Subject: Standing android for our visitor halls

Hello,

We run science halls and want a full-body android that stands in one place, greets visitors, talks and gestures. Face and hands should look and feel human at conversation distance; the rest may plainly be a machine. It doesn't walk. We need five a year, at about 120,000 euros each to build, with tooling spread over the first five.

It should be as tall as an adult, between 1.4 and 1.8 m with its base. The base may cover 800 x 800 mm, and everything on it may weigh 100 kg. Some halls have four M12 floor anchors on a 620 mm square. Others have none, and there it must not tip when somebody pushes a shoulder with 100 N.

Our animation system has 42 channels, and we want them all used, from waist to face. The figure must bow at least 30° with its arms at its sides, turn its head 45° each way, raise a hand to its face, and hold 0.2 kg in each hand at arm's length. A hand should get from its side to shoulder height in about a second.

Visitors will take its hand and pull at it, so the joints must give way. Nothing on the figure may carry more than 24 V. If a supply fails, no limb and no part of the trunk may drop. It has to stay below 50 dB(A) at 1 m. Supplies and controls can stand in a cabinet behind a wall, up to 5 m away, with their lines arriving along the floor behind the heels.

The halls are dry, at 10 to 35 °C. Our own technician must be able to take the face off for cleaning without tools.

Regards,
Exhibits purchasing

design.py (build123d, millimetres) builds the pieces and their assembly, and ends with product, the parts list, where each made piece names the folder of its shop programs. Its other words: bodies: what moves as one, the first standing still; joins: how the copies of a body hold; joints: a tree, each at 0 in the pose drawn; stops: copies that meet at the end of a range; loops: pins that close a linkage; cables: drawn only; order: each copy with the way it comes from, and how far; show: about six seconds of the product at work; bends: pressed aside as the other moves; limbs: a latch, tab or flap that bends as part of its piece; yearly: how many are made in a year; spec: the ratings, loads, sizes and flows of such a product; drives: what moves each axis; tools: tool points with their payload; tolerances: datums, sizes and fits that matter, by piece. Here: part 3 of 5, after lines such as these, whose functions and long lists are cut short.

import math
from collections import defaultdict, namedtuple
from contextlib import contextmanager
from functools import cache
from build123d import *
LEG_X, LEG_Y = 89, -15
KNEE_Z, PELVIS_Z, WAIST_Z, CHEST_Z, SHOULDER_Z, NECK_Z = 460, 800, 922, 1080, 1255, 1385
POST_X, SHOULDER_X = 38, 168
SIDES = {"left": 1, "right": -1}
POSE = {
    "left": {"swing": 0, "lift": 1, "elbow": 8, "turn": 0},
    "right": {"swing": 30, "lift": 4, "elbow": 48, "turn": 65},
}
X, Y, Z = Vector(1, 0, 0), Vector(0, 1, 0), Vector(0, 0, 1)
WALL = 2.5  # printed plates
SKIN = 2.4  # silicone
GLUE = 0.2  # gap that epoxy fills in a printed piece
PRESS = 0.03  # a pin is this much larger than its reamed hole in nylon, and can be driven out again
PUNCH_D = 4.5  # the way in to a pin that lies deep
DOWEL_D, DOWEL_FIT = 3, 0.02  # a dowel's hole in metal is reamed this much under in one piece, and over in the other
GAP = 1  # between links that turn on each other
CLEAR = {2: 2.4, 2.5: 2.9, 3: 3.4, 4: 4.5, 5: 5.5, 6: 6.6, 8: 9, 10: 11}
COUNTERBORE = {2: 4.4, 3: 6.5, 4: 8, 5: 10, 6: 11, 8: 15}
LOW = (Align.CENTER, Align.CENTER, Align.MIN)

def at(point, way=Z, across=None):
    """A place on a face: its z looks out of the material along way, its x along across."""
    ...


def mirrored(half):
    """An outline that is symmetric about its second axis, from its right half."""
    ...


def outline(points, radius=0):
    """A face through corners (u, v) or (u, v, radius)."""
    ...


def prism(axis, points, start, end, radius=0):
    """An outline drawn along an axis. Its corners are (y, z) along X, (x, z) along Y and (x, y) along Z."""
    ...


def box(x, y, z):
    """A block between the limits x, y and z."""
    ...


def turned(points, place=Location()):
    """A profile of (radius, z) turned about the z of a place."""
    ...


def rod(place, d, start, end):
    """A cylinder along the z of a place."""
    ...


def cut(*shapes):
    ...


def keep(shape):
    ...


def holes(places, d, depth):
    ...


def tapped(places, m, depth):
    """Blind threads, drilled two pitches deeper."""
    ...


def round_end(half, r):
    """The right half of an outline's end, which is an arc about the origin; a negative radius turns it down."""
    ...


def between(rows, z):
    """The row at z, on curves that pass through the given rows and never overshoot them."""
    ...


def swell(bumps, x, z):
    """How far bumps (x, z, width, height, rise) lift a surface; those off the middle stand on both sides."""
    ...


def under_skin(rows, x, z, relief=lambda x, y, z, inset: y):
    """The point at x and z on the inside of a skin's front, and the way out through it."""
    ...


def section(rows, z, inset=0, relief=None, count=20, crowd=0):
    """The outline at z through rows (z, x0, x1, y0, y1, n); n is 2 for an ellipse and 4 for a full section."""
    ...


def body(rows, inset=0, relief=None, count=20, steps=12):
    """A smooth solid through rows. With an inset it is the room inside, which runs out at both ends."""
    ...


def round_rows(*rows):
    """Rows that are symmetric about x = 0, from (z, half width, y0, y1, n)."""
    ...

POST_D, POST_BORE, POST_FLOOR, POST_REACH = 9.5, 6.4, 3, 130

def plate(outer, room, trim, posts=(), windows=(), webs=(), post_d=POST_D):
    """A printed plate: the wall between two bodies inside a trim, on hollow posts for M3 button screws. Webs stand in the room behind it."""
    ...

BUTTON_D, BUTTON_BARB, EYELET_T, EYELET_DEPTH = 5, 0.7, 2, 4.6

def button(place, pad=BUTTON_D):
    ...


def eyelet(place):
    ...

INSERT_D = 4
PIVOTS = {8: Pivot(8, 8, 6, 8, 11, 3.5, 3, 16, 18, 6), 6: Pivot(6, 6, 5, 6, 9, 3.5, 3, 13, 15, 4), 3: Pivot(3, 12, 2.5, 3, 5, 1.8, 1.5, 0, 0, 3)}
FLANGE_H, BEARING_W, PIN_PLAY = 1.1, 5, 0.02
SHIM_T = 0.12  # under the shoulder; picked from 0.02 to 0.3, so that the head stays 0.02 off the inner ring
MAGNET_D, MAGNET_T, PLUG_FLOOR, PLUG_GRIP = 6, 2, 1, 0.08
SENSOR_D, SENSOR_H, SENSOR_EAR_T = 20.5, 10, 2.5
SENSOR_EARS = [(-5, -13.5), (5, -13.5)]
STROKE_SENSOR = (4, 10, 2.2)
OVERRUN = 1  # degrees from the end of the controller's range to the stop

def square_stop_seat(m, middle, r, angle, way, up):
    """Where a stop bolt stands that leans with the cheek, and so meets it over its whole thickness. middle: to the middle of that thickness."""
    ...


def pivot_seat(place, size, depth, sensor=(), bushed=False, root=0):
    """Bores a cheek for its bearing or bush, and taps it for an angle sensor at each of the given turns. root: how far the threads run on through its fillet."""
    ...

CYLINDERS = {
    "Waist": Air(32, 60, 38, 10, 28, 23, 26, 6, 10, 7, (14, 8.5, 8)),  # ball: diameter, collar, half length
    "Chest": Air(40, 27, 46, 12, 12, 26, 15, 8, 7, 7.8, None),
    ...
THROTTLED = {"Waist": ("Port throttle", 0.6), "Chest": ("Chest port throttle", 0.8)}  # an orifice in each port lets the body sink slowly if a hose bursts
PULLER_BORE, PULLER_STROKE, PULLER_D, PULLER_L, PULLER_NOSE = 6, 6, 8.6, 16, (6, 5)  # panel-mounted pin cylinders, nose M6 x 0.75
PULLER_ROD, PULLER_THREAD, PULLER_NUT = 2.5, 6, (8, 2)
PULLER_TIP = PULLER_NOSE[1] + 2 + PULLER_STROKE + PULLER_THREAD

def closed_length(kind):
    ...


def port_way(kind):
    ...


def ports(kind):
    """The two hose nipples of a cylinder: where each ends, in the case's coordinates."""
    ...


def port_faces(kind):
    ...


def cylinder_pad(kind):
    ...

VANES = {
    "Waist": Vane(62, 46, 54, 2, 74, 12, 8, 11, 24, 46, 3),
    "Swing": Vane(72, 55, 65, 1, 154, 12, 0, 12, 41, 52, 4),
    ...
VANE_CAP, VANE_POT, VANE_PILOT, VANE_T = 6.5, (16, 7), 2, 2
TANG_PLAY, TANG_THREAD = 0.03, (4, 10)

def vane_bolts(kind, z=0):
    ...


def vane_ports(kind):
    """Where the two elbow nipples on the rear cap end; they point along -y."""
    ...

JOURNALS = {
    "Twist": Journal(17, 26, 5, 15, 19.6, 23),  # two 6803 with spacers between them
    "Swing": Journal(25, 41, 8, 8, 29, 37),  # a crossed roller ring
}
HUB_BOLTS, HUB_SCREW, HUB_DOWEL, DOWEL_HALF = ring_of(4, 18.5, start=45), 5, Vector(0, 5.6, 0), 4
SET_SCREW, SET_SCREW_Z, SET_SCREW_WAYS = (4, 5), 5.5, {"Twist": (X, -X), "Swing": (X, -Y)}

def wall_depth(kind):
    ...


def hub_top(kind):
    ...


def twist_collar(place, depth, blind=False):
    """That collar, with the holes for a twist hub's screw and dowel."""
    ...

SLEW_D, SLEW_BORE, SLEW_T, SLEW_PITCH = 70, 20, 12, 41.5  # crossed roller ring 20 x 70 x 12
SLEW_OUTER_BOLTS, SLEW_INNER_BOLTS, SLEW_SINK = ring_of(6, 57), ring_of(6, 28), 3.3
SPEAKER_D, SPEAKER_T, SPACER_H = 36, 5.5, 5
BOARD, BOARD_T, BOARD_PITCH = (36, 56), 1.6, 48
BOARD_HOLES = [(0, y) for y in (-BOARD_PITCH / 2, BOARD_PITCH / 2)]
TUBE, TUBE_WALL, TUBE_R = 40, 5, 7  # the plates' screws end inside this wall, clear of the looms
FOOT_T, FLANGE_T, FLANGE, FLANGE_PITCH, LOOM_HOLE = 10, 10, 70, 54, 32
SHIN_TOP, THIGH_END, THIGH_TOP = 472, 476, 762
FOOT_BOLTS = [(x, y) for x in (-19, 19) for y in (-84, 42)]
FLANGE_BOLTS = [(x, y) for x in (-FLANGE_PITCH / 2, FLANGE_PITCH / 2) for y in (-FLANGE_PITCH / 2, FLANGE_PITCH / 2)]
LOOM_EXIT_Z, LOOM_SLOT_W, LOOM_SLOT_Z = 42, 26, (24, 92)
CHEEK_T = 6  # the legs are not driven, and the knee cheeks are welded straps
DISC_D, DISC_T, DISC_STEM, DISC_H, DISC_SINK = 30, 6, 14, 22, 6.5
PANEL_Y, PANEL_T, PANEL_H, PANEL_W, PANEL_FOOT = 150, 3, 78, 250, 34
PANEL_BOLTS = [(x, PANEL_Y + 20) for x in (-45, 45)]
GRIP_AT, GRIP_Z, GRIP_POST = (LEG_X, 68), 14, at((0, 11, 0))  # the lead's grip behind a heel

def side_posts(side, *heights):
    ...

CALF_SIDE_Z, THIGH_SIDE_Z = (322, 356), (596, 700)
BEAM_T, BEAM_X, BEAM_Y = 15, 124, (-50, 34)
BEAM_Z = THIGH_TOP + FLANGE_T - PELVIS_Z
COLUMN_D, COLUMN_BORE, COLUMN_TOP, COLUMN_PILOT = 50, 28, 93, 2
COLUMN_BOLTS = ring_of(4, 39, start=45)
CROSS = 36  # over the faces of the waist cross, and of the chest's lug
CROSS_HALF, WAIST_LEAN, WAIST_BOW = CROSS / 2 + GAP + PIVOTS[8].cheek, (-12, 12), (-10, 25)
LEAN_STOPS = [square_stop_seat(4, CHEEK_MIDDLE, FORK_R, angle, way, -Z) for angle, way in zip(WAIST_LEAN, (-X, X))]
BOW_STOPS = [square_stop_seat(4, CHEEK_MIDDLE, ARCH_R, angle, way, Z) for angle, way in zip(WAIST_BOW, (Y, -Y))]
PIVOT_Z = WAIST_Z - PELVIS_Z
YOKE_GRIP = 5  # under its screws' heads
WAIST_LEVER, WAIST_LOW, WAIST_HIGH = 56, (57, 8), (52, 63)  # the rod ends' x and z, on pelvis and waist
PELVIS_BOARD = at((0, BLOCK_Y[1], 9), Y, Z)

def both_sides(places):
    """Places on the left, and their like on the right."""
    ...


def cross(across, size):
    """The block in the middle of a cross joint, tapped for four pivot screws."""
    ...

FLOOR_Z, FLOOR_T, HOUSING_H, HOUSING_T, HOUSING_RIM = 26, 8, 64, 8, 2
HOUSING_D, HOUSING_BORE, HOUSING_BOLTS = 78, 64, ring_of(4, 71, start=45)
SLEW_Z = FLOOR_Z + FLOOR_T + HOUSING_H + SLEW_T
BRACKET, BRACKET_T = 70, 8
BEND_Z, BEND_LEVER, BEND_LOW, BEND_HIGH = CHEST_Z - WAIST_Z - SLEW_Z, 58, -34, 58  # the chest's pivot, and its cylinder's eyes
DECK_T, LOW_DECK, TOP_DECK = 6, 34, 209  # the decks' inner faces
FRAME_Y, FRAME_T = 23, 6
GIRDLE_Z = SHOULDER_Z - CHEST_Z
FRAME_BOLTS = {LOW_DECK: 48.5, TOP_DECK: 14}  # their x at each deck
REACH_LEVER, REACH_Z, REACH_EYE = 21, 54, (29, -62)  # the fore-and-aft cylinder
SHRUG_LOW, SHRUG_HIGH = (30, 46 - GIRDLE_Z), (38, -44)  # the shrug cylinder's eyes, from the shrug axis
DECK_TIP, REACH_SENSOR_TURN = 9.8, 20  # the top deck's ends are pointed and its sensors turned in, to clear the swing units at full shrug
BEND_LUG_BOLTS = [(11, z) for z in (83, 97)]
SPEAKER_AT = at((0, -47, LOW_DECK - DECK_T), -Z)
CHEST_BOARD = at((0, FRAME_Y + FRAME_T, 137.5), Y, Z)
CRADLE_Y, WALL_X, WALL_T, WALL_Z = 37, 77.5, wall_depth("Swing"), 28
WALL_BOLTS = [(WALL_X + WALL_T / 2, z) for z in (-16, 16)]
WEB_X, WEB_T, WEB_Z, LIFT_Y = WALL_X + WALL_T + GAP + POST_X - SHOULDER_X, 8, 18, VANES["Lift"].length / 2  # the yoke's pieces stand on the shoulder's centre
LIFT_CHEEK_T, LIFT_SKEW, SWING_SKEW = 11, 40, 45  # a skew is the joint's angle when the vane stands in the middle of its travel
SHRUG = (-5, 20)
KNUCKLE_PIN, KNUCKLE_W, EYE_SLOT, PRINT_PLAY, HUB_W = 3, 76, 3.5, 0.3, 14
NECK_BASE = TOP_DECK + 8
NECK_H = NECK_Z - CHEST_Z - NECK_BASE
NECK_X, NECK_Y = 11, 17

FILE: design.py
NECK_CROSS, NECK_EAR_R, MAST_R, NECK_FLOOR = 24, 14, 13.5, 9
NECK_TILT, NECK_NOD = (-18, 18), (-25, 25)
NECK_STOP_LEVER, POST_FORK, MAST_FORK = 16, 18.5, 19.8  # from the pivot: out to a stop bolt's axis, and to the bottom of each fork
STOP_RAMP = 16  # the width of a stop bolt's seat
TILT_STOPS = [Pos(0, 0, NECK_H) * square_stop_seat(3, NECK_STOP_LEVER, MAST_R, angle, way, -Z) for angle, way in zip(NECK_TILT, (-X, X))]
NOD_STOPS = [square_stop_seat(3, NECK_STOP_LEVER, NECK_EAR_R, angle, way, Z) for angle, way in zip(NECK_NOD, (Y, -Y))]
NECK_LEVER, NECK_SPREAD, NECK_LOW, NECK_HIGH = 30, 22, -14, 124  # the rod ends' y, x and heights
THROAT_POSTS = [at((0, -NECK_Y, z), -Y) for z in (38, 54)]
NAPE_POSTS = [at((0, NECK_Y, z), Y) for z in (40, 54)]
THROAT = round_rows((24, 27, -30, 33, 2.2), (36, 38, -34, 38, 2.2), (54, 46, -37, 41, 2.2), (76, 45, -41, 43, 2.2), (90, 44, -44, 44, 2.1), (104, 40, -40, 40, 2))
NAPE = round_rows((30, 50, -50, 50, 2.2), (42, 62, -56, 56, 2.2), (54, 65, -58, 58, 2.2), (74, 53, -56, 56, 2.2))
THROAT_EDGE = [(-60, 25), (-12, 25), (10, 52), (10, 102), (-60, 102)]  # y, z
THROAT_BUTTONS = [at(*under_skin(THROAT, side * x, z)) for side in (1, -1) for x, z in ((20, 36), (40, 60), (32, 92))]


def stop_ramps(places):
    """A leaning flat that runs out over the fork's edge, and a blind thread, for each of the neck's stop bolts."""
    half = STOP_RAMP / 2
    for place in places:
        cut(place * box((-half, half), (-half, half), (0, half)))
        tapped([place], 3, 5)


def make_neck_post(stops=TILT_STOPS):
    inner, wing, eye = NECK_CROSS / 2 + GAP, NECK_SPREAD - CYLINDERS["Neck"].ball[2], NECK_H + NECK_LOW
    floor, swelling = NECK_H - POST_FORK, [(NECK_X, -37, 6.5), (wing, -28, 3), (wing, -19, 3), (NECK_X, -12, 6.5)]
    with BuildPart() as post:
        add(Pos(0, 0, NECK_H) * prism(Y, mirrored([(NECK_X, 8 - NECK_H), *swelling, *round_end(10, NECK_EAR_R)]), -NECK_Y, NECK_Y))
        add(rod(Location(), 44, GAP, 8))
        cut(prism(X, mirrored([(inner, floor, 6.5), (inner, NECK_H + 20)]), -20, 20))
        add(prism(X, [(NECK_Y, eye - 7), (NECK_LEVER + 5.5, eye - 7, 4), (NECK_LEVER + 5.5, eye + 5, 4), (NECK_Y, eye + 5)], -wing, wing))
        twist_collar(at((0, 0, GAP), -Z, Y), NECK_FLOOR - GAP, blind=True)
        holes([at((0, 0, floor))], COUNTERBORE[HUB_SCREW], floor - NECK_FLOOR)
        stop_ramps(stops)
        pivot_seat(at((0, -NECK_Y, NECK_H), -Y), 6, 2 * NECK_Y, [0], root=1)
        pivot_seat(at((0, NECK_Y, NECK_H), Y), 6, 1)
        tapped(both_sides([at((wing, NECK_LEVER, eye), X)]), 4, 8.5)
        tapped(THROAT_POSTS + NAPE_POSTS, 3, 6)
    return post.part


def make_neck_cross():
    return cross(NECK_CROSS, 6)


def make_throat_skin():
    with BuildPart() as skin:
        add(body(THROAT))
        keep(prism(X, THROAT_EDGE, -60, 60))
        cut(body(THROAT, SKIN).cut(*map(button, THROAT_BUTTONS)))
    return skin.part


def make_throat_form():
    trim = prism(X, [(-60, 27), (-13, 27), (8, 53), (8, 100), (-60, 100)], -60, 60)
    return plate(body(THROAT, SKIN), body(THROAT, SKIN + EYELET_T + 0.6), trim, THROAT_POSTS, [eyelet(place) for place in THROAT_BUTTONS])


def make_nape_collar():
    return plate(body(NAPE), body(NAPE, WALL), prism(X, [(-10, 50, 4), (6, 32, 6), (70, 32), (70, 66), (10, 72, 10)], -80, 80), NAPE_POSTS)


# ---------------------------------------------------------------- face and skull
# The head's pieces stand on the neck's pivot.
EYE_X, EYE_Y, EYE_Z, EYE_R = 30, -76, 76, 13
HEAD = round_rows(
    (-16, 9, -84, -70, 2), (-13, 19, -90, -52, 2), (-7, 30, -94, -24, 2), (3, 42, -95, 14, 2), (17, 53, -96, 44, 2.1), (35, 62, -97, 60, 2.2), (55, 69, -97, 72, 2.3),
    (76, 74, -97, 81, 2.4), (97, 77, -99, 86, 2.4), (123, 77, -98, 87, 2.3), (150, 73, -92, 84, 2.2), (173, 67, -82, 77, 2.2), (192, 55, -68, 65, 2.1),
    (207, 35, -44, 43, 2), (215, 17, -22, 21, 2), (218, 5, -6, 6, 2),
)
FACE_FORMS = ((27, 78, 19, 12, -6), (30, 95, 24, 7, 1.5), (40, 47, 20, 18, 4), (0, 16, 26, 16, 4), (0, -7, 16, 8, 3))  # eye socket, brow, cheek, muzzle, chin
FACE_LINES = (  # nostril wing, upper lip, its corners, lower lip, its corners, mouth corner, philtrum, groove under the lip
    (12.5, 38, 5, 5, 5.5), (5, 16.5, 7, 3.4, 2.6), (14, 15, 7, 2.6, 1.6), (0, 8, 12, 3.6, 4), (13, 9.5, 7, 2.6, 1), (24, 12, 4, 4, -1.5), (0, 24, 2.6, 5, -0.9), (0, 1, 14, 3, -1.2),
)
NOSE = ((23, 10, 0), (28, 10, 0), (32, 8.5, 4), (36, 8.5, 12), (42, 9.5, 15), (51, 9, 12), (65, 8, 6.5), (79, 8, 2.5), (93, 10, 0.5), (105, 10, 0))  # z, width, rise
MOUTH_Z, MOUTH_W = 12, 42
LID_GAP, LID_T, LID_CORNER_D = 0.5, 1, 13
SOCKET_R = EYE_R + LID_GAP + LID_T + 0.3
MASK_EDGE = [(-130, -30), (-8, -30), (-8, 20, 10), (14, 40, 10), (14, 106, 30), (-28, 154, 90), (-66, 178, 20), (-130, 178)]  # y, z
EAR = ((-29, -1.5, 1.5, -4, 0, 2), (-26, -3, 3, -8, 5, 2.2), (-12, -4, 4, -12, 12, 2.5), (4, -4, 4, -14, 17, 2.5), (17, -4, 4, -13, 17, 2.5), (25, -3.2, 3.2, -8, 12, 2.2), (29, -1.5, 1.5, 0, 4, 2))
EAR_AT = Pos(76, 1, 77) * Rot(0, 11, 0) * Rot(-10, 0, -32)
NECK_OPENING = 50
SKULL_T, SKULL_SEAM, CROWN_Z, CROWN_R, CROWN_RISE = 2.4, 16, 196, 75, 17
MAST_X, MAST_Y, MAST_TOP, MAST_BACK = 5, 8, 148, 68
SKULL_POSTS = [at((0, NECK_LEVER + 8, NECK_HIGH), Y), at((0, MAST_BACK, MAST_TOP - 6), Y)]
BROW_POSTS, MUZZLE_POSTS = [at((0, -MAST_Y, 143), -Y)], [at((x, -84, 35), -Y) for x in (-15, 15)]
CHASSIS_BOLTS = [at((0, MAST_Y, z), Y) for z in (66, 100)]
HEAD_BOARD = at((0, 30, MAST_TOP))


def face_relief(x, y, z, inset=0):
    """Moves a point of the head's front out to the features. Inside, only the broad forms remain."""
    front = min(1, max(0, (-y - 30) / 40))
    width, rise = between(NOSE, min(max(z, NOSE[0][0]), NOSE[-1][0]))
    y -= front * swell(FACE_FORMS, x, z)
    if inset:
        y -= front * swell([(0, 47, 6, 11, 9)], x, z)
    else:
        y -= front * (swell(FACE_LINES, x, z) + rise * math.exp(-abs(x / width) ** 2.2))
    lid = EYE_Y - (SOCKET_R + SKIN - inset) + ((abs(x) - EYE_X) ** 2 + (z - EYE_Z) ** 2) / 36
    return y - 1.2 * math.log1p(math.exp(min((y - lid) / 1.2, 40))) * front


# The mask lies on a rigid face shell and chin, and is buttoned to both. Eight pin cylinders move it: each rod carries a shoe or a bar
# close behind a slot in the shell, and a pad on the skin is buttoned into that. The mask peels off without a tool. None of this is seen
PAD_D, PAD_H, SHOE_D, SHOE_L, SHOE_HUB, SHOE_PLAY = 8, 2.6, 9.5, 12, 8.5, 0.6
LIP_TOP, LIP_UNDER, GUM_T = 10.7, 15, 1.6  # the shells' edges at the mouth
TEETH_Y, TEETH_R, TEETH_T, TEETH_H, TOOTH_ANGLE, OVERBITE = -68, 22, 2, 4, 16, 3.5


def on_face(x, z):
    return under_skin(HEAD, x, z, face_relief)


def anchor(x, z, slide=Z, facing=None):
    """The face of a shoe; its x is the way that it slides."""
    point, normal = on_face(x, z)
    facing = facing or normal
    return at(point - facing * PAD_H, facing, slide)


Pull = namedtuple("Pull", "shoe anchors place case way pushes")


def pull(shoe, anchors, place, tip, way, pushes, sensor):
    """A cylinder whose rod ends at tip and moves the skin along way. Its stroke sensor looks along sensor."""
    nose = way if pushes else -way
    return Pull(shoe, anchors, place, at(tip - nose * (PULLER_TIP - PULLER_STROKE * pushes), nose, sensor.cross(nose)), way, pushes)


def slider(place, sensor):
    way = place.x_axis.direction
    return pull("Slide shoe", [place], place, (place * Pos(-PULLER_THREAD / 2, 0, -SHOE_HUB)).position, way, False, sensor)


def pusher(place, sensor):
    return pull("Push shoe", [place], place, (place * Pos(0, 0, PULLER_THREAD - SHOE_L)).position, place.z_axis.direction, True, sensor)


def lifter(bar, x, y, z, pushes, sensor):
    return pull(bar, [anchor(side * x, z) for side in (1, -1)], Pos(0, y, z), Vector(0, y, z + PULLER_THREAD * (pushes - 0.5)), Z, pushes, sensor)


PULLS = {
    "cheeks": lifter("Cheek bar", 34, -76, 46, True, Y),
    "brows": lifter("Brow bar", 24, -85, 100, False, -X),
    "upper lip": slider(anchor(0, 22, Z, -Y), X),
    **{side + " pucker": pusher(anchor(s * 12, 22, Z, -Y), Z) for side, s in SIDES.items()},
    **{side + " mouth corner": slider(anchor(s * 30, 14, Vector(s * 0.4, 0.45, 0.8)), Y) for side, s in SIDES.items()},
    "lower lip": pusher(anchor(0, 2, Z, (-Y).rotate(Axis.X, 15)), X),  # rides on the jaw
}
UPPER_PULLS = [name for name in PULLS if name != "lower lip"]
FACE_BUTTONS = [at(*on_face(side * x, z)) for side in (1, -1) for x, z in ((28, 160), (67, 126), (55, 80), (60, 48))] + [at(*on_face(0, 70))]
CHIN_BUTTONS = [at(*on_face(side * 15, 0)) for side in (1, -1)]


def shoe_slots(*names):
    """Room in a shell for the pads and shoes of these pulls, over their whole stroke."""
    r = SHOE_D / 2 + SHOE_PLAY
    ends = [(place, r + PULLER_STROKE * (PULLS[name].shoe != "Push shoe")) for name in names for place in PULLS[name].anchors]
    return [place * prism(Z, [(-r, -r), (end, -r), (end, r), (-r, r)], -3, 7, r) for place, end in ends]


def gum(y, z):
    """The ledge that a row of teeth is glued to."""
    return prism(Z, mirrored([(12, y - 9), (30, y - 24), (30, y - 40)]), z, z + GUM_T).cut(rod(Pos(0, y), 2 * (TEETH_R - TEETH_T - 0.5), z - 1, z + GUM_T + 1))


@cache
def head_body(inset=0):
    low, high = HEAD[0][0] + 1.3 * inset, HEAD[-1][0] - 1.3 * inset
    steps, count = (36, 40) if inset else (76, 72)
    heights = [low + (high - low) * ((1 - math.cos(math.pi * (k / steps) ** 1.15)) / 4 + (k / steps) ** 1.5 / 2) for k in range(steps + 1)]
    return Solid.make_loft([section(HEAD, z, inset, lambda x, y, z: face_relief(x, y, z, inset), count, 0.65) for z in heights])


def ears():
    bowl = Solid.make_sphere(1).transform_geometry(Matrix([[5, 0, 0, 6], [0, 11, 0, 1], [0, 0, 19, 3]]))
    ear = EAR_AT * body(EAR, steps=20).cut(bowl)
    return [ear, ear.mirror(Plane.YZ)]


def face_openings():
    almond = [(-12.5, -1.2, 0.6), (-5, 5, 10), (6, 5, 10), (13, 0.3, 0.6), (5.5, -4.8, 12), (-5, -4.4, 12)]
    eyes = [prism(Y, [(side * (EYE_X + u), EYE_Z + v, r) for u, v, r in almond], -120, -66) for side in (1, -1)]
    lips = [(0, 0.5), (8, 0.9), (MOUTH_W / 2, 0.5), (MOUTH_W / 2, -0.5), (8, -0.5), (0, -0.8)]
    return [*eyes, prism(Y, mirrored([(x, MOUTH_Z + z) for x, z in lips]), -120, -70)]


def make_face_skin():
    with BuildPart() as skin:
        add(head_body())
        keep(prism(X, MASK_EDGE, -100, 100))
        add(ears())
        cut(head_body(SKIN).cut(*map(button, FACE_BUTTONS + CHIN_BUTTONS), *[button(place, PAD_D) for one in PULLS.values() for place in one.anchors]))
        cut(Solid.make_sphere(NECK_OPENING), *face_openings())
    return skin.part


def skull(trim, posts=(), windows=(), webs=()):
    return plate(head_body(SKIN), head_body(SKIN + SKULL_T), trim, posts, windows, webs)


def make_skull_front():
    edge = [(-120, LIP_UNDER), (-70, LIP_UNDER), (-64, 9, 4), (-34, 16, 10), (-12, 44, 10), (SKULL_SEAM - 0.2, 44), (SKULL_SEAM - 0.2, CROWN_Z), (-120, CROWN_Z)]
    sockets = [prism(Y, [(side * x, EYE_Z + z) for x, z in ((10, -15), (47, -15), (47, 16), (10, 16))], -120, -62, 14) for side in (1, -1)]
    windows = [*sockets, *shoe_slots(*UPPER_PULLS), *map(eyelet, FACE_BUTTONS)]
    return skull(prism(X, edge, -90, 90), BROW_POSTS + MUZZLE_POSTS, windows, [gum(TEETH_Y, LIP_UNDER)])


def make_skull_back():
    edge = [(SKULL_SEAM + 0.2, 44), (40, 32, 20), (110, 32), (110, CROWN_Z), (SKULL_SEAM + 0.2, CROWN_Z)]
    return skull(prism(X, edge, -90, 90), SKULL_POSTS)


def make_crown():
    with BuildPart() as crown:
        with Locations((0, 0, CROWN_Z + CROWN_RISE - CROWN_R)):
            Sphere(CROWN_R, rotation=(0, 90, 0))
            Sphere(CROWN_R - SKULL_T, rotation=(0, 90, 0), mode=Mode.SUBTRACT)
        keep(box((-60, 60), (-60, 60), (CROWN_Z, 230)))
        scale(by=(1, 1.22, 1), about=(0, 5, 0))
    return crown.part


def make_head_mast(stops=NOD_STOPS):
    inner, outer, wing = NECK_CROSS / 2 + GAP, NECK_CROSS / 2 + GAP + PIVOTS[6].cheek, NECK_SPREAD - CYLINDERS["Neck"].ball[2]
    back, top = NECK_LEVER + 8, NECK_HIGH + 6
    with BuildPart() as mast:
        add(prism(X, mirrored([*round_end(9.5, -MAST_R)[::-1], (10.5, 9, 5.5), (13.5, 18, 3), (13.5, 28, 3), (MAST_Y, 34, 5.5), (MAST_Y, 37)]), -outer, outer))
        cut(prism(Y, mirrored([(inner, -20), (inner, MAST_FORK, 3.1)]), -20, 20))
        add(prism(X, [(-MAST_Y, 37), (MAST_Y, 37), (MAST_Y, NECK_HIGH - 6, 8.5), (back, NECK_HIGH - 6, 2), (back, MAST_TOP - 12, 5.5), (MAST_BACK, MAST_TOP - 12),
                      (MAST_BACK, MAST_TOP), (-MAST_Y, MAST_TOP)], -MAST_X, MAST_X))
        add(prism(X, [(NECK_LEVER - 6, NECK_HIGH - 6), (back, NECK_HIGH - 6), (back, top), (NECK_LEVER - 6, top)], -wing, wing, 2))
        pivot_seat(at((outer, 0, 0), X), 6, 2 * outer, [180])
        pivot_seat(at((-outer, 0, 0), -X), 6, 1)
        tapped(both_sides([at((wing, NECK_LEVER, NECK_HIGH), X)]), 4, 8.5)
        tapped(SKULL_POSTS + BROW_POSTS + [HEAD_BOARD * Pos(p) for p in BOARD_HOLES], 3, 6.5)
        stop_ramps(stops)
        holes(CHASSIS_BOLTS, CLEAR[3], 2 * MAST_Y)
    return mast.part


# ---------------------------------------------------------------- eyes, lids, jaw and skin pulls
EYES = Vector(0, EYE_Y, EYE_Z)
PAN_LEVER, PAN_EYE, TILT_CRANK, TILT_EYE = 7, 39, Vector(0, 15, 4.5), Vector(0, -60, 120.5)
LID_X, LID_CRANK, LID_EYE = 10.2, Vector(0, 4, 14), Vector(10.2, -40.5, 106)
JAW_AT, JAW_X, JAW_LEVER, JAW_RANGE = Vector(0, -24, 48), 44, 20, (0, 15)
CHIN_BACK = -53  # before this and under the mouth, the mask goes with the jaw
JAW_ARM = ((JAW_X, -1, -3, 13, 0), (37, -16, -30, 12, 35), (19, -49.5, -49, 10, 75))  # x, y, z, depth, lean
JAW_EYE, EYE_POST, EYE_KNUCKLE = Vector(JAW_X, -1, 91), 4.5, 8
CHASSIS_T, DECK_Z, DECK_END, RIB_X, RIB_T = 4, 51, -71, 16, 3
IRIS_D, IRIS_Y, PUPIL_D, CAMERA = 12, -10.5, 4, (5, 4)
CLEVIS = 4


def clevis(place, reach, width=2.8, room=9):
    """Two ears for a small cylinder's eye at place, whose z is the pin; they stand on what lies reach along its x. Their slot runs room to either side."""
    ears_ = prism(Z, [(-width, -width, 2.5), (reach, -width), (reach, width), (-width, width, 2.5)], -CLEVIS, CLEVIS)
    add(place * ears_)
    cut(place * box((-9, 3.4), (-room, room), (-EYE_SLOT / 2, EYE_SLOT / 2)), rod(place, 2 - PRESS, -CLEVIS - 1, CLEVIS + 1))


def puller_room(name):
    """For a skin cylinder's nose, its barrel and sensor behind the bracket, and its nut before it."""
    case, (wide, _, high) = PULLS[name].case, STROKE_SENSOR
    barrel, nose, nut = PULLER_D / 2 + PRINT_PLAY, (PULLER_NOSE[0] + PRINT_PLAY) / 2, 0.62 * PULLER_NUT[0]
    back, front = -PULLER_L - PULLER_NOSE[1], PULLER_NOSE[1] + 1
    return [turned([(0, back), (barrel, back), (barrel, 0), (nose, 0), (nose, RIB_T), (nut, RIB_T), (nut, front), (0, front)], case),
            case * box((-wide / 2 - PRINT_PLAY, wide / 2 + PRINT_PLAY), (0, barrel + high), (back, -2.5))]

def make_face_chassis():
    """A web above the deck and two ribs below it carry eyes, brows and muzzle back to the mast."""
    back, front, deck, beam, foot = -MAST_Y, -MAST_Y - CHASSIS_T, DECK_Z + RIB_T, TILT_EYE.Z + 4, 38
    wall, shelf, lip, brow = PULLS["left pucker"].case.position.Y, PULLS["cheeks"].case.position.Z, PULLS["upper lip"].case.position, PULLS["brows"].case.position
    rib = [(wall - 1, 29), (wall - 1, shelf + RIB_T), (DECK_END, shelf + RIB_T), (DECK_END, deck), (back, deck), (back, foot), (-50, 29)]
    crane = [(front, beam), (front, beam + 9), (brow.Y + 5, beam + 9, 6), (brow.Y + 5, brow.Z), (brow.Y, brow.Z), (brow.Y, brow.Z - RIB_T), (brow.Y + 11, brow.Z - RIB_T), (brow.Y + 12, beam)]
    with BuildPart() as chassis:
        add(prism(Y, mirrored([(RIB_X + RIB_T, foot), (36, DECK_Z), (36, 86), (JAW_X + 5, 87), (JAW_X + 5, 99, 4), (16, beam + 9, 4)]), front, back))
        add(prism(Z, mirrored([(24, DECK_END), (JAW_X - 3, -36), (JAW_X - 3, front - 3), (36, front), (36, back)]), DECK_Z, deck))
        add(prism(X, [(front, deck), (DECK_END + 2, deck), (DECK_END + 2, 63), (-47, 66), (-47, beam), (front, beam)], -RIB_T / 2, RIB_T / 2))
        add([prism(X, rib, side * RIB_X, side * (RIB_X + RIB_T)) for side in (1, -1)])
        add(prism(X, [(DECK_END, DECK_Z), (DECK_END + 9, DECK_Z), (EYE_Y + 4, EYE_Z + 4, 3), (EYE_Y - 4, EYE_Z + 4, 3), (EYE_Y - 4, EYE_Z - 7), (DECK_END, 58)], -EYE_POST, EYE_POST))
        add(box((-CLEVIS, LID_EYE.X + CLEVIS), (TILT_EYE.Y - 3, front), (beam, beam + 5)))
        add(prism(X, crane, -CLEVIS, CLEVIS))
        add([box((side * (JAW_X - 9), side * (JAW_X - 3)), (JAW_AT.Y - 5, JAW_AT.Y + 5), (JAW_AT.Z - 4.5, DECK_Z + 1)) for side in (1, -1)])
        add(prism(Y, mirrored([(RIB_X + 1, 17, 4.5), (RIB_X + 1, 24), (RIB_X + RIB_T, 27), (RIB_X + RIB_T, shelf + RIB_T)]), wall - RIB_T, wall))
        add(box((-RIB_X, RIB_X), (wall, wall + 14), (shelf, shelf + RIB_T)))
        add(prism(Z, mirrored([(5.5, lip.Y), (7, MUZZLE_POSTS[0].position.Y + 1), (RIB_X, MUZZLE_POSTS[0].position.Y + 1), (RIB_X, wall)]), lip.Z - RIB_T, lip.Z))
        add([PULLS[side + " mouth corner"].case * box((0, s * 14), (-5, 5), (0, RIB_T)) for side, s in SIDES.items()])
        add([rod(post, 2 * INSERT_D + 0.5, -8, 0) for post in chassis_inserts()])
        add([rod(PULLS[name].case, PULLER_NOSE[0] + 5, 0, RIB_T) for name in UPPER_PULLS])
        for name in UPPER_PULLS:
            cut(*puller_room(name))
        clevis(at(TILT_EYE, X, Z), 6)
        clevis(at(LID_EYE, X, Z), 20)
        clevis(at(JAW_EYE, X, -Y), 9)
        cut(rod(at(EYES, X), 3 - PRESS, -5, 5), *[rod(at(JAW_AT, side * X), 3 - PRESS, 30, 60) for side in (1, -1)])
        holes(chassis_inserts(), INSERT_D, 6)
        holes([at((x, back, 76), Y) for x in (-22, 22)], 24, CHASSIS_T)
        holes([at((x, -32, deck)) for x in (-9, 9)], 12, RIB_T)
    return chassis.part


def chassis_inserts():
    return [bolt * Pos(0, 0, -2 * MAST_Y) for bolt in CHASSIS_BOLTS] + MUZZLE_POSTS


ROD_PILOT = 2.1  # the rod's end forms its own thread in the nylon


def add_cup(place, length):
    """The eyelet for one of the skin's buttons, on a stem."""
    r, stem, back = SHOE_D / 2, PULLER_THREAD / 2, -EYELET_DEPTH - 1
    add(turned([(0, 0), (r - 0.5, 0), (r, -0.5), (r, back + 0.5), (stem, back - 0.5), (stem, -length), (0, -length)], place))


def shoe(length, hole):
    with BuildPart() as shoe_:
        add_cup(Location(), length)
        cut(eyelet(Location()))
        holes([hole], ROD_PILOT, PULLER_THREAD + 0.5)
    return shoe_.part


def make_slide_shoe():
    return shoe(SHOE_HUB + 2.5, at((PULLER_THREAD / 2, 0, -SHOE_HUB), X))


def make_push_shoe():
    return shoe(SHOE_L, at((0, 0, -SHOE_L), -Z))


def skin_bar(name):
    """It stands on its cylinder's rod, and lifts both sides of the face alike."""
    cups, half = [PULLS[name].place.inverse() * place for place in PULLS[name].anchors], PULLER_THREAD / 2
    end = (cups[0] * Pos(0, 0, -SHOE_HUB)).position.X + 4
    with BuildPart() as bar:
        add(prism(Z, mirrored([(end, -half), (end, half)]), -half, half, 2))
        for cup in cups:
            add_cup(cup, SHOE_HUB)
            cut(eyelet(cup))
        holes([at((0, 0, half))], ROD_PILOT, 2 * half)
    return bar.part


def make_brow_bar():
    return skin_bar("brows")


def make_cheek_bar():
    return skin_bar("cheeks")


def make_teeth():
    """Six front teeth on an arch about the origin; the same row serves above and below."""
    with BuildPart() as teeth:
        with BuildSketch(Plane.XZ.rotated((0, 0, -90 - 3 * TOOTH_ANGLE))):
            add(outline([(TEETH_R - TEETH_T, 0), (TEETH_R, 0), (TEETH_R, TEETH_H, 0.6), (TEETH_R - TEETH_T, TEETH_H, 0.6)]))
        revolve(revolution_arc=6 * TOOTH_ANGLE)
        with PolarLocations(TEETH_R + 0.1, 5, -90 - 2 * TOOTH_ANGLE, 5 * TOOTH_ANGLE):
            Cylinder(0.5, TEETH_H, align=LOW, mode=Mode.SUBTRACT)
    return teeth.part


def make_eye_frame():  # stands midway between the eyes
    arm = mirrored([(0, 19), (EYE_X - 5, 19, 3), (EYE_X - 5, PAN_EYE + 9), (EYE_X + PAN_LEVER + 3, PAN_EYE + 9), (EYE_X + PAN_LEVER + 3, PAN_EYE + 4), (EYE_X + 1.5, PAN_EYE + 4),
                    (EYE_X + 1.5, 8), (EYE_X + 2.5, -2.5, 2.2), (EYE_X - 2.5, -2.5, 2.2), (EYE_X - 2.5, 14), (0, 14)])
    with BuildPart() as frame:
        add(prism(Z, arm, -1.5, 1.5))
        add([prism(X, [(-3.5, -4, 3.2), (15, -1.5), (15, 1.5), (-3.5, 4, 3.2)], side * (EYE_POST + PRINT_PLAY), side * EYE_KNUCKLE) for side in (1, -1)])
        for side in (1, -1):
            clevis(at((side * (EYE_X + PAN_LEVER), PAN_EYE, 0), Z, Y), 8, room=4)  # the slot ends short of the arm, which bears the cylinder's force
        clevis(at(TILT_CRANK, X, -Z), 6)
        cut(rod(at((0, 0, 0), X), 3 + PRINT_PLAY, -9, 9), *[rod(Pos(side * EYE_X, 0), 2 - PRESS, -2, 2) for side in (1, -1)])
    return frame.part


def make_eyeball():
    with BuildPart() as ball:
        Sphere(EYE_R, rotation=(90, 0, 0))
        cut(box((-20, 20), (7, 20), (-20, 20)), rod(at((0, IRIS_Y, 0), -Y), IRIS_D, 0, 5), rod(at((0, IRIS_Y, 0), -Y), CAMERA[0] + GLUE, -6, 0))
        cut(prism(Z, mirrored([(9, -6, 1), (14, -2.6), (14, 9)]), -EYE_SLOT / 2, EYE_SLOT / 2))
        cut(rod(Location(), 2 + PRINT_PLAY, -20, 20), rod(Pos(PAN_LEVER, 0), 2 - PRESS, -20, 20), *[rod(Pos(PAN_LEVER, 0), PUNCH_D, way * CLEVIS, way * 20) for way in (1, -1)])
    return ball.part


def make_iris():
    with BuildPart() as iris:
        Sphere(EYE_R, rotation=(90, 0, 0))
        keep(rod(at((0, IRIS_Y, 0), -Y), IRIS_D - GLUE, 0, 5))
        cut(rod(at((0, IRIS_Y, 0), -Y), PUPIL_D, 0, 5))
    return iris.part


def make_eye_camera():
    return rod(at((0, IRIS_Y, 0), -Y), CAMERA[0], -CAMERA[1], 0)


def make_eyelids():
    inner, sector = EYE_R + LID_GAP, [(0, 0), (-20, 7), (-20, 20), (-3, 20)]
    with BuildPart() as lids:
        add([Pos(side * EYE_X, 0) * Rot(0, 90, 0) * Solid.make_sphere(inner + LID_T) & prism(X, sector, side * (EYE_X - 12.5), side * (EYE_X + 12.5)) for side in (1, -1)])
        add(prism(X, [(-4, 7), (-1.5, 8), (-2, 12), (-6, 11)], -EYE_X + 6, EYE_X - 6))
        add([prism(X, [(-3.5, -3.5, 3), (3.5, -3.5, 3), (1, 11), (-5, 11)], side * (EYE_KNUCKLE + PRINT_PLAY), side * 12.4) for side in (1, -1)])
        cut(*[Pos(side * EYE_X, 0) * Rot(0, 90, 0) * Solid.make_sphere(inner) for side in (1, -1)])
        cut(*[rod(at((side * EYE_X, 0, 0), X), LID_CORNER_D, -EYE_R, EYE_R) for side in (1, -1)])  # blunts the lids' corners
        clevis(at(LID_CRANK + X * LID_X, X, -LID_CRANK - Y * 5), 8)
        cut(rod(at((0, 0, 0), X), 3 + PRINT_PLAY, -13, 13))
    return lids.part


def chin():
    """The shell under the lower lip, closed behind by the wall that carries that lip's cylinder."""
    case = PULLS["lower lip"].case
    trim = case * box((-50, 50), (-50, 50), (0, 40)) & prism(Y, mirrored([(45, -30), (45, 4), (24, 4), (17, LIP_TOP)]), -120, -50)
    windows = [*shoe_slots("lower lip"), *map(eyelet, CHIN_BUTTONS), puller_room("lower lip")[0], rod(case, PULLER_NUT[0] + 2, RIB_T, PULLER_TIP)]
    return skull(trim, (), windows, [gum(TEETH_Y + OVERBITE, LIP_TOP - GUM_T), case * box((-6, 30), (-50, 50), (-1, RIB_T))])


def make_jaw():  # stands on its hinge
    with BuildPart() as jaw:
        add(chin().translate(-JAW_AT))
        for side in (1, -1):
            add(prism(X, [(-5, -5, 4), (5, -5, 4), (5, 5, 4), (-5, 5, 4)], side * (JAW_X - 2), side * (JAW_X + 2)))
            add(Solid.make_loft([Wire.make_rect(4, deep, Plane((side * x, y, z), X, Z.rotate(Axis.X, -lean))) for x, y, z, deep, lean in JAW_ARM], ruled=True))
        add(prism(X, [(0, -5), (JAW_LEVER - 4, -2.8), (JAW_LEVER - 4, 2.8), (0, 5)], JAW_X - 2, JAW_X + 2))
        clevis(at((JAW_X, JAW_LEVER, 0), X, -Y), 7)
        cut(rod(at((0, 0, 0), X), 3 + PRINT_PLAY, -60, 60))
    return jaw.part


# ---------------------------------------------------------------- links, and how pieces are put on them
COPIES, BODIES = defaultdict(list), defaultdict(list)
STEPS, JOINS, JOINTS, LOOPS, DRIVES, STOPS = [[]], [], [], [], [], []
LINKS, PORTS, PLUGS, SENSORS = {}, {}, {}, {}
TRAVEL = 60
DYNAMIC = 0.8  # what friction leaves of a drive's peak
PRESSURE = 0.6  # MPa


def listed(vector):
    return [round(v, 12) + 0.0 for v in vector]


def step(copies, come, travel=TRAVEL):
    """come: the way the copies come from, or a list of straight moves from their place outward."""
    way = {"path": [listed(move) for move in come]} if isinstance(come, list) else {"from": listed(come.normalized()), "travel": travel}
    STEPS[-1].append({"put": copies, **way})


@contextmanager
def group(name, come, travel=TRAVEL):
    """What is put inside is built aside first, and then goes on as one."""
    STEPS.append([])
    yield
    steps = STEPS.pop()
    STEPS[-1].append({"group": name, "steps": steps})
    step(["@" + name], come, travel)


class Link:
    """A rigid body, seen from one frame on it."""

    def __init__(self, name, frame):
        self.name, self.frame = name, frame
        LINKS.setdefault(name, self)

    def __mul__(self, place):
        return Link(self.name, self.frame * place)

    def point(self, point=(0, 0, 0)):
        return (self.frame * Pos(point)).position

    def way(self, way):
        return self.point(way) - self.point()

    def place(self, piece):
        COPIES[piece].append(self.frame)
        BODIES[self.name].append(f"{piece}-{len(COPIES[piece])}")
        return BODIES[self.name][-1]

    def put(self, piece, come=Z, travel=TRAVEL):
        step([copy := self.place(piece)], self.way(come), travel)
        return copy

    def screw(self, piece, places, lift=0, depth=0):
        """Screws whose heads bear lift above the places, depth down a hole; those that point the same way go in at one step.
        Every screw in metal, pivot screws too, gets a medium threadlocker."""
        ways = defaultdict(list)
        for place in places:
            seat = self * place * Pos(0, 0, lift)
            ways[tuple(round(v, 3) + 0 for v in seat.way(Z))].append(seat.place(piece))
        for way, copies in ways.items():
            step(copies, Vector(way), depth + 10 + float(piece.rpartition("x")[2]))

    def cover(self, piece, posts, come, travel=TRAVEL):
        copy = self.put(piece, come, travel)
        self.screw("Button screw M3x8", posts, POST_FLOOR, travel + 10)
        return copy

    def pull_on(self, piece, form, join="press"):
        """A skin: a sleeve grips its form by its stretch, and one that is open behind snaps on with its buttons."""
        STEPS[-1].append({"put": [copy := self.place(piece)], "along": form})  # it is rolled on like a glove
        JOINS.append([copy, form, join])

    def hinge(self, name, origin, axis, span, angle=0):
        """The next link."""
        JOINTS.append({"name": name, "type": "hinge", "on": self.name, "moves": name + " link", "at": listed(self.point(origin)), "axis": listed(self.way(axis)),
                       "range": [span[0] - angle, span[1] - angle]})
        return Link(name + " link", self.frame * Pos(origin) * Location((0, 0, 0), axis, angle))


def drive(joint, by, peak, speed, share=1, **more):
    """The controller keeps each joint in its range, and keeps the limbs clear of the body."""
    DRIVES.append({"joint": joint, "by": by, "rated": round(DYNAMIC * share * peak, 3), "peak": round(peak, 3), "speed": speed, **more})


def crank_drive(joint, by, kind, lever, speed, count=1, **more):
    """Its peak is the push on the whole lever; it is rated by the pull, at the ends of the range."""
    c, (low, high) = CYLINDERS[kind], next(hinge["range"] for hinge in JOINTS if hinge["name"] == joint)
    drive(joint, by, count * push(kind) * lever / 1000, speed, (1 - (c.rod / c.bore) ** 2) * math.cos(math.radians(high - low) / 2), **more)


def push(kind):
    return PRESSURE * math.pi * CYLINDERS[kind].bore ** 2 / 4


def vane_torque(kind):
    v = VANES[kind]
    return PRESSURE * v.vanes * (v.length - 2 * VANE_CAP - 2) * (v.chamber ** 2 - v.shaft ** 2) / 8000


def pivot(fork, seat, inner, size, sensor=None, name=None):
    """A flanged bearing in the cheek of a fork, its shimmed screw in the inner link, and perhaps an angle sensor over both. A bushed fork has no seat to fill."""
    p, out = PIVOTS[size], fork.way(Z)
    ring, face = fork * Pos(0, 0, FLANGE_H - BEARING_W), Link(inner.name, fork.frame * Pos(0, 0, -p.cheek - GAP))
    if seat:
        rings = [ring.place(f"Bearing F68{size} outer ring"), Link(inner.name, ring.frame).place(f"Bearing F68{size} inner ring")]
        step(rings, out, 20)
        JOINS.append([rings[0], seat, "glue"])  # retaining compound
    with group(f"pivot screw {size}-{len(COPIES[f'Pivot shim {size}']) + 1}", out, 25):
        screw = (face * Pos(0, 0, SHIM_T)).put(f"Shoulder screw {size}")
        face.put(f"Pivot shim {size}", -Z, 20)
    if sensor is not None:
        head, case = face * Pos(0, 0, SHIM_T + p.length + p.high), fork * Rot(0, 0, sensor)
        plug = head.put("Magnet plug", Z, 10)
        JOINS.extend([[plug, screw, "press"], [(head * Pos(0, 0, PLUG_FLOOR)).put("Sensor magnet", Z, 10), plug, "glue"]])
        case.put("Angle sensor", Z, 20)
        case.screw("Cap screw M2x6", [Pos(p) for p in SENSOR_EARS], SENSOR_EAR_T)
        SENSORS[name] = (case, Vector(0, -12, 7.5), -Y)


def bushed_fork(link, piece, axis, come):
    """A fork of the waist cross. Its bushes are pressed in on the bench, with their joints to the side, clear of the load."""
    with group(piece.lower(), link.way(come)):
        fork = link.put(piece)
        JOINS.extend([(link * at(way * CROSS_HALF, way, Z)).put("Waist bush", Z, 20), fork, "press"] for way in (axis, -axis))
    return fork


def stop_bolts(joint, link, m, seats_, span, meets):
    for seat, angle in zip(seats_, span):
        STOPS.append({"joint": joint, "at": angle + math.copysign(OVERRUN, angle), "between": [(link * seat).put(f"Stop bolt M{m}", Z, 10), meets + "-1"]})


def stroke_sensor(name, pad, case):
    JOINS.append([pad.put("Stroke sensor", Z, 10), case, "glue"])
    SENSORS[name] = (pad, Vector(0, STROKE_SENSOR[1] / 2, STROKE_SENSOR[2] / 2), Y)


def pivots(name, fork, seat, inner, size, axis, half, sensor, across=None):
    """Both ends of a hinge whose cheeks' outer faces lie half from its middle."""
    pivot(fork * at(axis * half, axis, across), seat, inner, size, sensor, name)
    pivot(fork * at(-axis * half, -axis), seat, inner, size)


def cylinder(name, kind, base, eye, lever, pin, side, nipples, come=None):
    """An air cylinder from an eye on one link to a pin on another. side: where its screws' heads lie, on the base link.
    Returns its case and rod, and the frames of its two eyes."""
    c, a, b = CYLINDERS[kind], base.point(eye), lever.point(pin)
    along, axis = (b - a).normalized(), base.way(side)
    across = axis.cross(along).normalized()
    across *= math.copysign(1, (across if port_way(kind) == X else along.cross(across)).dot(base.way(nipples)))
    case, ram = Link(name + " cylinder", Plane(a, across, along).location), Link(name + " rod", Plane(b, across, along).location)
    ends = [Link(base.name, at(a, axis)), Link(lever.name, at(b, axis))]
    unit = [case.place(f"{kind} cylinder"), ram.place(f"{kind} cylinder rod")]
    with group(name + " cylinder", [base.way(move) for move in come] if isinstance(come, list) else base.way(come or side)):
        step(unit + [end.place(f"{kind} cylinder ball") for end in ends if c.ball], axis)
        if cylinder_pad(kind):
            stroke_sensor(name, case * cylinder_pad(kind), unit[0])
        if kind in THROTTLED:
            step([(case * face).place(THROTTLED[kind][0]) for face in port_faces(kind)], case.way(port_way(kind)), 10)
    drawn_in = closed_length(kind) - (b - a).length
    JOINTS.append({"name": name + " swivel", "type": "ball" if c.ball else "hinge", "on": lever.name, "moves": ram.name, "at": listed(b), "axis": listed(along if c.ball else axis)})
    JOINTS.append({"name": name + " stroke", "type": "slide", "on": ram.name, "moves": case.name, "at": listed(a), "axis": listed(-along), "range": listed((drawn_in, drawn_in + c.stroke))})
    LOOPS.insert(0, {"between": [case.name, base.name], "at": listed(a), "axis": listed(axis), **({"type": "ball"} if c.ball else {})})
    PORTS[name] = (case, ports(kind), port_way(kind))
    return unit, ends


def pin_eyes(kind, ends):
    c = CYLINDERS[kind]
    for end in ends:
        if c.ball:
            end.screw({6: "Cap screw M6x25", 4: "Cap screw M4x20", 2: "Cap screw M2x14"}[c.pin], [Location()], c.ball[2])
        else:
            (end * Pos(0, 0, -PIVOTS[c.pin].length / 2)).put(f"Shoulder screw {c.pin}", Z, 40)


def dowel(link, d, length, *hosts, travel=TRAVEL):
    """A dowel pin along the z of a link's frame, pressed into its hosts."""
    copy = (link * Pos(0, 0, -length / 2)).put(f"Dowel {d}x{length}", Z, travel)
    JOINS.extend([copy, host, "press"] for host in hosts)


def vane_unit(name, kind, face, output, come=-Z):
    """A vane unit with its mounting face on a link, and its rotor on the output link."""
    unit = [face.place(f"{kind} vane case"), output.place(f"{kind} vane rotor")]
    step(unit, face.way(come), 70)
    PORTS[name] = (face, vane_ports(kind), -Y)
    SENSORS[name] = (face, Vector(0, -VANE_POT[0] / 2, -VANES[kind].length - VANE_POT[1] / 2), -Y)
    return unit


def twist_unit(name, kind, wall, seat, output, speed):
    """A vane unit with its hub and bearings, pushed into a wall from behind. The z of wall and output looks out of the wall's outer face."""
    size = "Swing" if kind == "Swing" else "Twist"
    j, v = JOURNALS[size], VANES[kind]
    case, shaft = wall * Pos(0, 0, -wall_depth(size)), output * Pos(0, 0, -wall_depth(size))
    under_screw = (v.flats - TANG_PLAY if v.flats else v.shaft - PIN_PLAY) / 2

    def pair(z, outer, inner):
        step(both := [(case * Pos(0, 0, VANE_PILOT + z)).place(outer), (shaft * Pos(0, 0, VANE_PILOT + z)).place(inner)], wall.way(Z), 30)
        return both[0]

    with group(name + " cartridge", wall.way(-Z), 80):
        drive(name, vane_unit(name, kind, case, shaft), vane_torque(kind), speed)
        hub = shaft.put(size + " hub", Z, 20)
        shaft.screw("Set screw M4x5", [at(way * under_screw + Z * SET_SCREW_Z, way) for way in SET_SCREW_WAYS[size]], SET_SCREW[1])
        rings = [f"Bearing {j.bore} {ring} ring" for ring in ("outer", "inner")]
        seated = [pair(0, *rings)]
        if size == "Twist":
            pair(j.width, "Outer race spacer", "Inner race spacer")
            seated.append(pair(j.stack - j.width, *rings))
            dowel(shaft * Pos(HUB_DOWEL + Z * hub_top(size)), DOWEL_D, 2 * DOWEL_HALF, hub, travel=10)
    JOINS.extend([ring, seat, "glue"] for ring in seated)  # retaining compound
    wall.screw({3: "Cap screw M3x20", 4: "Cap screw M4x12"}[v.bolt], [Pos(p) for p in vane_bolts(kind)], -v.bolt - 0.5)


def sensor_board(name, face):
    step([(face * Pos(p)).place("Board spacer") for p in BOARD_HOLES], face.way(Z), 20)
    board = face * Pos(0, 0, SPACER_H)
    board.put("Sensor board", Z, 20)
    board.screw("Cap screw M3x12", [Pos(p) for p in BOARD_HOLES], BOARD_T)
    PLUGS[name] = board


def handed(side, piece):
    return f"{side.capitalize()} {piece}"


def on_side(s, places):
    """The left leg's or trunk's places, for the side s."""
    return places if s > 0 else both_sides(places)[len(places):]


# ---------------------------------------------------------------- the robot, from the base outward
def build_legs(ground):
    ground.put("Base plate")
    panel = ground * Pos(0, PANEL_Y, 0)
    panel.put("Connector panel")
    ground.screw("Cap screw M6x12", [Pos(p) for p in PANEL_BOLTS], PANEL_T)
    for x, piece, nut in ((LEG_X, "Air coupling", "Coupling nut"), (-LEG_X, "Air coupling", "Coupling nut"), (0, "Signal socket", "Socket nut")):
        (panel * at((x, PANEL_T, LOOM_EXIT_Z), Y)).put(piece)
        (panel * at((x, 0, LOOM_EXIT_Z), -Y)).put(nut, Z, 25)
    for side, s in SIDES.items():
        leg = ground * Pos(s * LEG_X, LEG_Y, 0)
        cheeks = [leg * at((way * TUBE / 2, 0, KNEE_Z), way * X, way * Y) for way in (1, -1)]
        with group(side + " leg", Z):  # set straight in a jig, MIG fillet welded, and then coated
            foot, shin = leg.put("Foot plate"), leg.put("Shin column")
            straps = [cheek.put("Knee cheek") for cheek in cheeks]
            thigh, flange = leg.put("Thigh column"), (leg * Pos(0, 0, THIGH_TOP)).put("Hip flange")
            JOINS.extend([[foot, shin, "weld"], *[[strap, tube, "weld"] for strap in straps for tube in (shin, thigh)], [thigh, flange, "weld"]])
            (leg * Rot(0, 0, 90 - 90 * s)).cover("Inner thigh plate", side_posts(-1, *THIGH_SIDE_Z), -X, 35)  # later, only an angled key reaches between the legs
        leg.screw("Cap screw M10x20", [Pos(p) for p in FOOT_BOLTS], FOOT_T)
        for cheek in cheeks:
            (cheek * Pos(0, 0, CHEEK_T)).put("Pivot disc", Z, 20)
            cheek.screw("Cap screw M6x25", [Location()], CHEEK_T + DISC_H - DISC_SINK)
        (ground * Pos(s * GRIP_AT[0], GRIP_AT[1], 0)).cover("Cord grip", [GRIP_POST], Z)


def build_waist(ground):
    pelvis = ground * Pos(0, 0, PELVIS_Z)
    with group("pelvis", Z):
        for piece in ("Pelvis beam", "Pelvis block", "Pelvis column"):
            pelvis.put(piece)
        pelvis.screw("Cap screw M5x70", [at((x, y, BEAM_Z), -Z) for x, y, _ in COLUMN_BOLTS])
    pelvis.screw("Cap screw M6x25", [Pos(s * LEG_X + x, LEG_Y + y, BEAM_Z + BEAM_T) for s in (1, -1) for x, y in FLANGE_BOLTS])
    sensor_board("pelvis board", pelvis * PELVIS_BOARD)
    middle = pelvis * Pos(0, 0, PIVOT_Z)
    bushed_fork(middle, "Pelvis yoke", Y, Z)
    pelvis.screw("Cap screw M5x16", [Pos(x, y, COLUMN_TOP + YOKE_GRIP) for x, y, _ in COLUMN_BOLTS])
    stop_bolts("waist lean", middle, 4, LEAN_STOPS, WAIST_LEAN, "Waist fork")
    lean = middle.hinge("waist lean", (0, 0, 0), Y, WAIST_LEAN)
    bow = lean.hinge("waist bow", (0, 0, 0), X, WAIST_BOW)
    turn = bow.hinge("waist turn", (0, 0, SLEW_Z), Z, (-35, 35))
    lean.put("Waist cross")
    pivots("waist lean", middle, None, lean, 8, -Y, CROSS_HALF, 0)
    housing = bow * Pos(0, 0, FLOOR_Z + FLOOR_T)
    with group("waist", Z):
        housing.put("Waist housing")
        drive("waist turn", vane_unit("waist turn", "Waist", housing * Pos(0, 0, HOUSING_H - HOUSING_T) * Rot(0, 0, 180), turn * Pos(0, 0, -SLEW_T - HOUSING_T)), vane_torque("Waist"), 60)
        housing.screw("Cap screw M3x8", [Pos(p) for p in vane_bolts("Waist", HOUSING_H - 4)])
        bushed_fork(bow, "Waist fork", X, -Z)
        bow.screw("Cap screw M3x14", [at((x, y, FLOOR_Z), -Z) for x, y, _ in HOUSING_BOLTS])
        stop_bolts("waist bow", bow, 4, BOW_STOPS, WAIST_BOW, "Pelvis yoke")
    pivots("waist bow", bow, None, lean, 8, X, CROSS_HALF, 180)
    step([(housing * Pos(0, 0, HOUSING_H)).place("Slewing ring outer"), (turn * Pos(0, 0, -SLEW_T)).place("Slewing ring inner")], Z)
    housing.screw("Cap screw M3x16", [Pos(p) for p in SLEW_OUTER_BOLTS], HOUSING_H + SLEW_T - SLEW_SINK)
    bracket = turn.put("Spine bracket")
    turn.screw("Cap screw M3x12", [Pos(p) for p in SLEW_INNER_BOLTS], GAP + BRACKET_T - 4)
    turn.screw("Cap screw M4x16", [Location()], GAP - 2)
    for (side, s), joint, other, lever in zip(SIDES.items(), ("waist bow", "waist lean"), ("waist lean", "waist bow"), (WAIST_LEVER, WAIST_HIGH[0])):
        unit, ends = cylinder(side + " waist", "Waist", pelvis, (s * WAIST_LOW[0], -WAIST_LEVER, WAIST_LOW[1]), bow, (s * WAIST_HIGH[0], -WAIST_LEVER, WAIST_HIGH[1]), s * X, Y)
        pin_eyes("Waist", ends)
        crank_drive(joint, unit, "Waist", lever, 40, 2, **{"with": other})  # as at wrist and neck, both cylinders work both axes
    return turn, bracket


def build_chest(turn, bracket):
    chest = turn.hinge("chest bend", (0, 0, BEND_Z), X, (-10, 15))
    neck = chest.hinge("neck turn", (0, 0, NECK_BASE), Z, (-55, 55))
    posts, frame_y = {}, FRAME_Y + FRAME_T / 2
    with group("chest", Z):
        low_deck = chest.put("Lower deck")
        JOINS.append([(chest * SPEAKER_AT * Rot(180, 0, 0)).put("Loudspeaker", -Z, 20), low_deck, "glue"])
        for side, s in SIDES.items():
            post = posts[side] = chest.hinge(side + " reach", (s * POST_X, 0, GIRDLE_Z), -s * Z, (-12, 12)) * Rot(0, 0, 90 - 90 * s)
            with group(side + " girdle", Z):
                JOINS.append([post.put("Girdle post"), (post * at((0, 0, 0), Y)).put("Shrug axle", Z, 70), "glue"])  # retaining compound
            pivot(chest * at((s * POST_X, 0, LOW_DECK - DECK_T), -Z), low_deck, post, 8)
            unit, ends = cylinder(side + " reach", "Girdle", chest, (s * REACH_EYE[0], REACH_EYE[1], REACH_Z), post, (-REACH_LEVER, 0, REACH_Z - GIRDLE_Z), Z, Z, Z - Y * 0.3)
            pin_eyes("Girdle", ends)
            crank_drive(side + " reach", unit, "Girdle", REACH_LEVER, 60)
        (chest * Rot(0, 0, 180)).put("Chest frame")
        with group("back frame", Y):
            chest.put("Chest frame")
            chest.put("Bend lug", Y)
            chest.screw("Cap screw M5x14", [at((x, FRAME_Y, z), -Y) for x, z in BEND_LUG_BOLTS])
        chest.screw("Cap screw M3x12", [at((x * FRAME_BOLTS[LOW_DECK], y * frame_y, LOW_DECK - DECK_T), -Z) for x in (1, -1) for y in (1, -1)])
        with group("top deck", Z, 80):
            top_deck = chest.put("Top deck")
            twist_unit("neck turn", "Twist", chest * at((0, 0, NECK_BASE), Z, Y), top_deck, neck * Rot(0, 0, 90), 120)
        chest.screw("Cap screw M3x12", [Pos(x * FRAME_BOLTS[TOP_DECK], y * frame_y, TOP_DECK + DECK_T) for x in (1, -1) for y in (1, -1)])
        for side, s in SIDES.items():
            pivot(chest * Pos(s * POST_X, 0, TOP_DECK + DECK_T), top_deck, posts[side], 8, 180 + s * REACH_SENSOR_TURN, side + " reach")
        sensor_board("chest board", chest * CHEST_BOARD)
    pivots("chest bend", turn * Pos(0, 0, BEND_Z), bracket, chest, 8, X, CROSS / 2 + GAP + PIVOTS[8].cheek, 0)
    unit, ends = cylinder("chest bend", "Chest", turn, (0, BEND_LEVER, BEND_Z + BEND_LOW), chest, (0, BEND_LEVER, BEND_HIGH), -X, -X)
    pin_eyes("Chest", ends)
    crank_drive("chest bend", unit, "Chest", BEND_LEVER, 40)
    return chest, neck, posts


def build_cradle(side, s, post):
    pose, half = POSE[side], CRADLE_Y + PIVOTS[8].cheek
    cradle = post.hinge(side + " shrug", (0, 0, 0), -Y, SHRUG)
    swing = (cradle * Pos(SHOULDER_X - POST_X, 0, 0) * Rot(0, 0, 90 - 90 * s)).hinge(side + " swing", (0, 0, 0), -X, (-25, 120), pose["swing"])
    unit, ends = cylinder(side + " shrug", "Shrug", post, (SHRUG_LOW[0], 0, SHRUG_LOW[1]), cradle, (SHRUG_HIGH[0], 0, SHRUG_HIGH[1]), -Y, X, X)
    pin_eyes("Shrug", ends[:1])
    crank_drive(side + " shrug", unit, "Shrug", SHRUG_HIGH[0], 60)
    ends[1].put("Shrug pin", Z, 80)
    for way in (1, -1):
        (cradle * at((SHRUG_HIGH[0], way * PIVOTS[8].length / 2, SHRUG_HIGH[1]), way * Y)).put("Shrug spacer")
        cheek = (cradle * Pos(0, way * (CRADLE_Y + PIVOTS[8].cheek / 2), 0)).put("Shoulder cheek", way * Y)
        cradle.screw("Cap screw M5x14", [at((SHRUG_HIGH[0], way * half, SHRUG_HIGH[1]), way * Y)])
        pivot(cradle * at((0, way * half, 0), way * Y), cheek, post, 8, 90 if way == s else None, side + " shrug")
    yoke = swing * Rot(0, 90 - 90 * s, 0)
    with group(side + " swing unit", cradle.way(X), 90):
        wall = cradle.put("Shoulder wall")
        twist_unit(side + " swing", "Swing", cradle * at((WALL_X + WALL_T, 0, 0), X), wall, yoke * at((WEB_X - GAP, 0, 0), X, s * Y) * Rot(0, 0, s * SWING_SKEW), 120)
    cradle.screw("Button screw M4x12", [at((x, way * half, z), way * Y) for x, z in WALL_BOLTS for way in (1, -1)])
    return cradle, swing, yoke
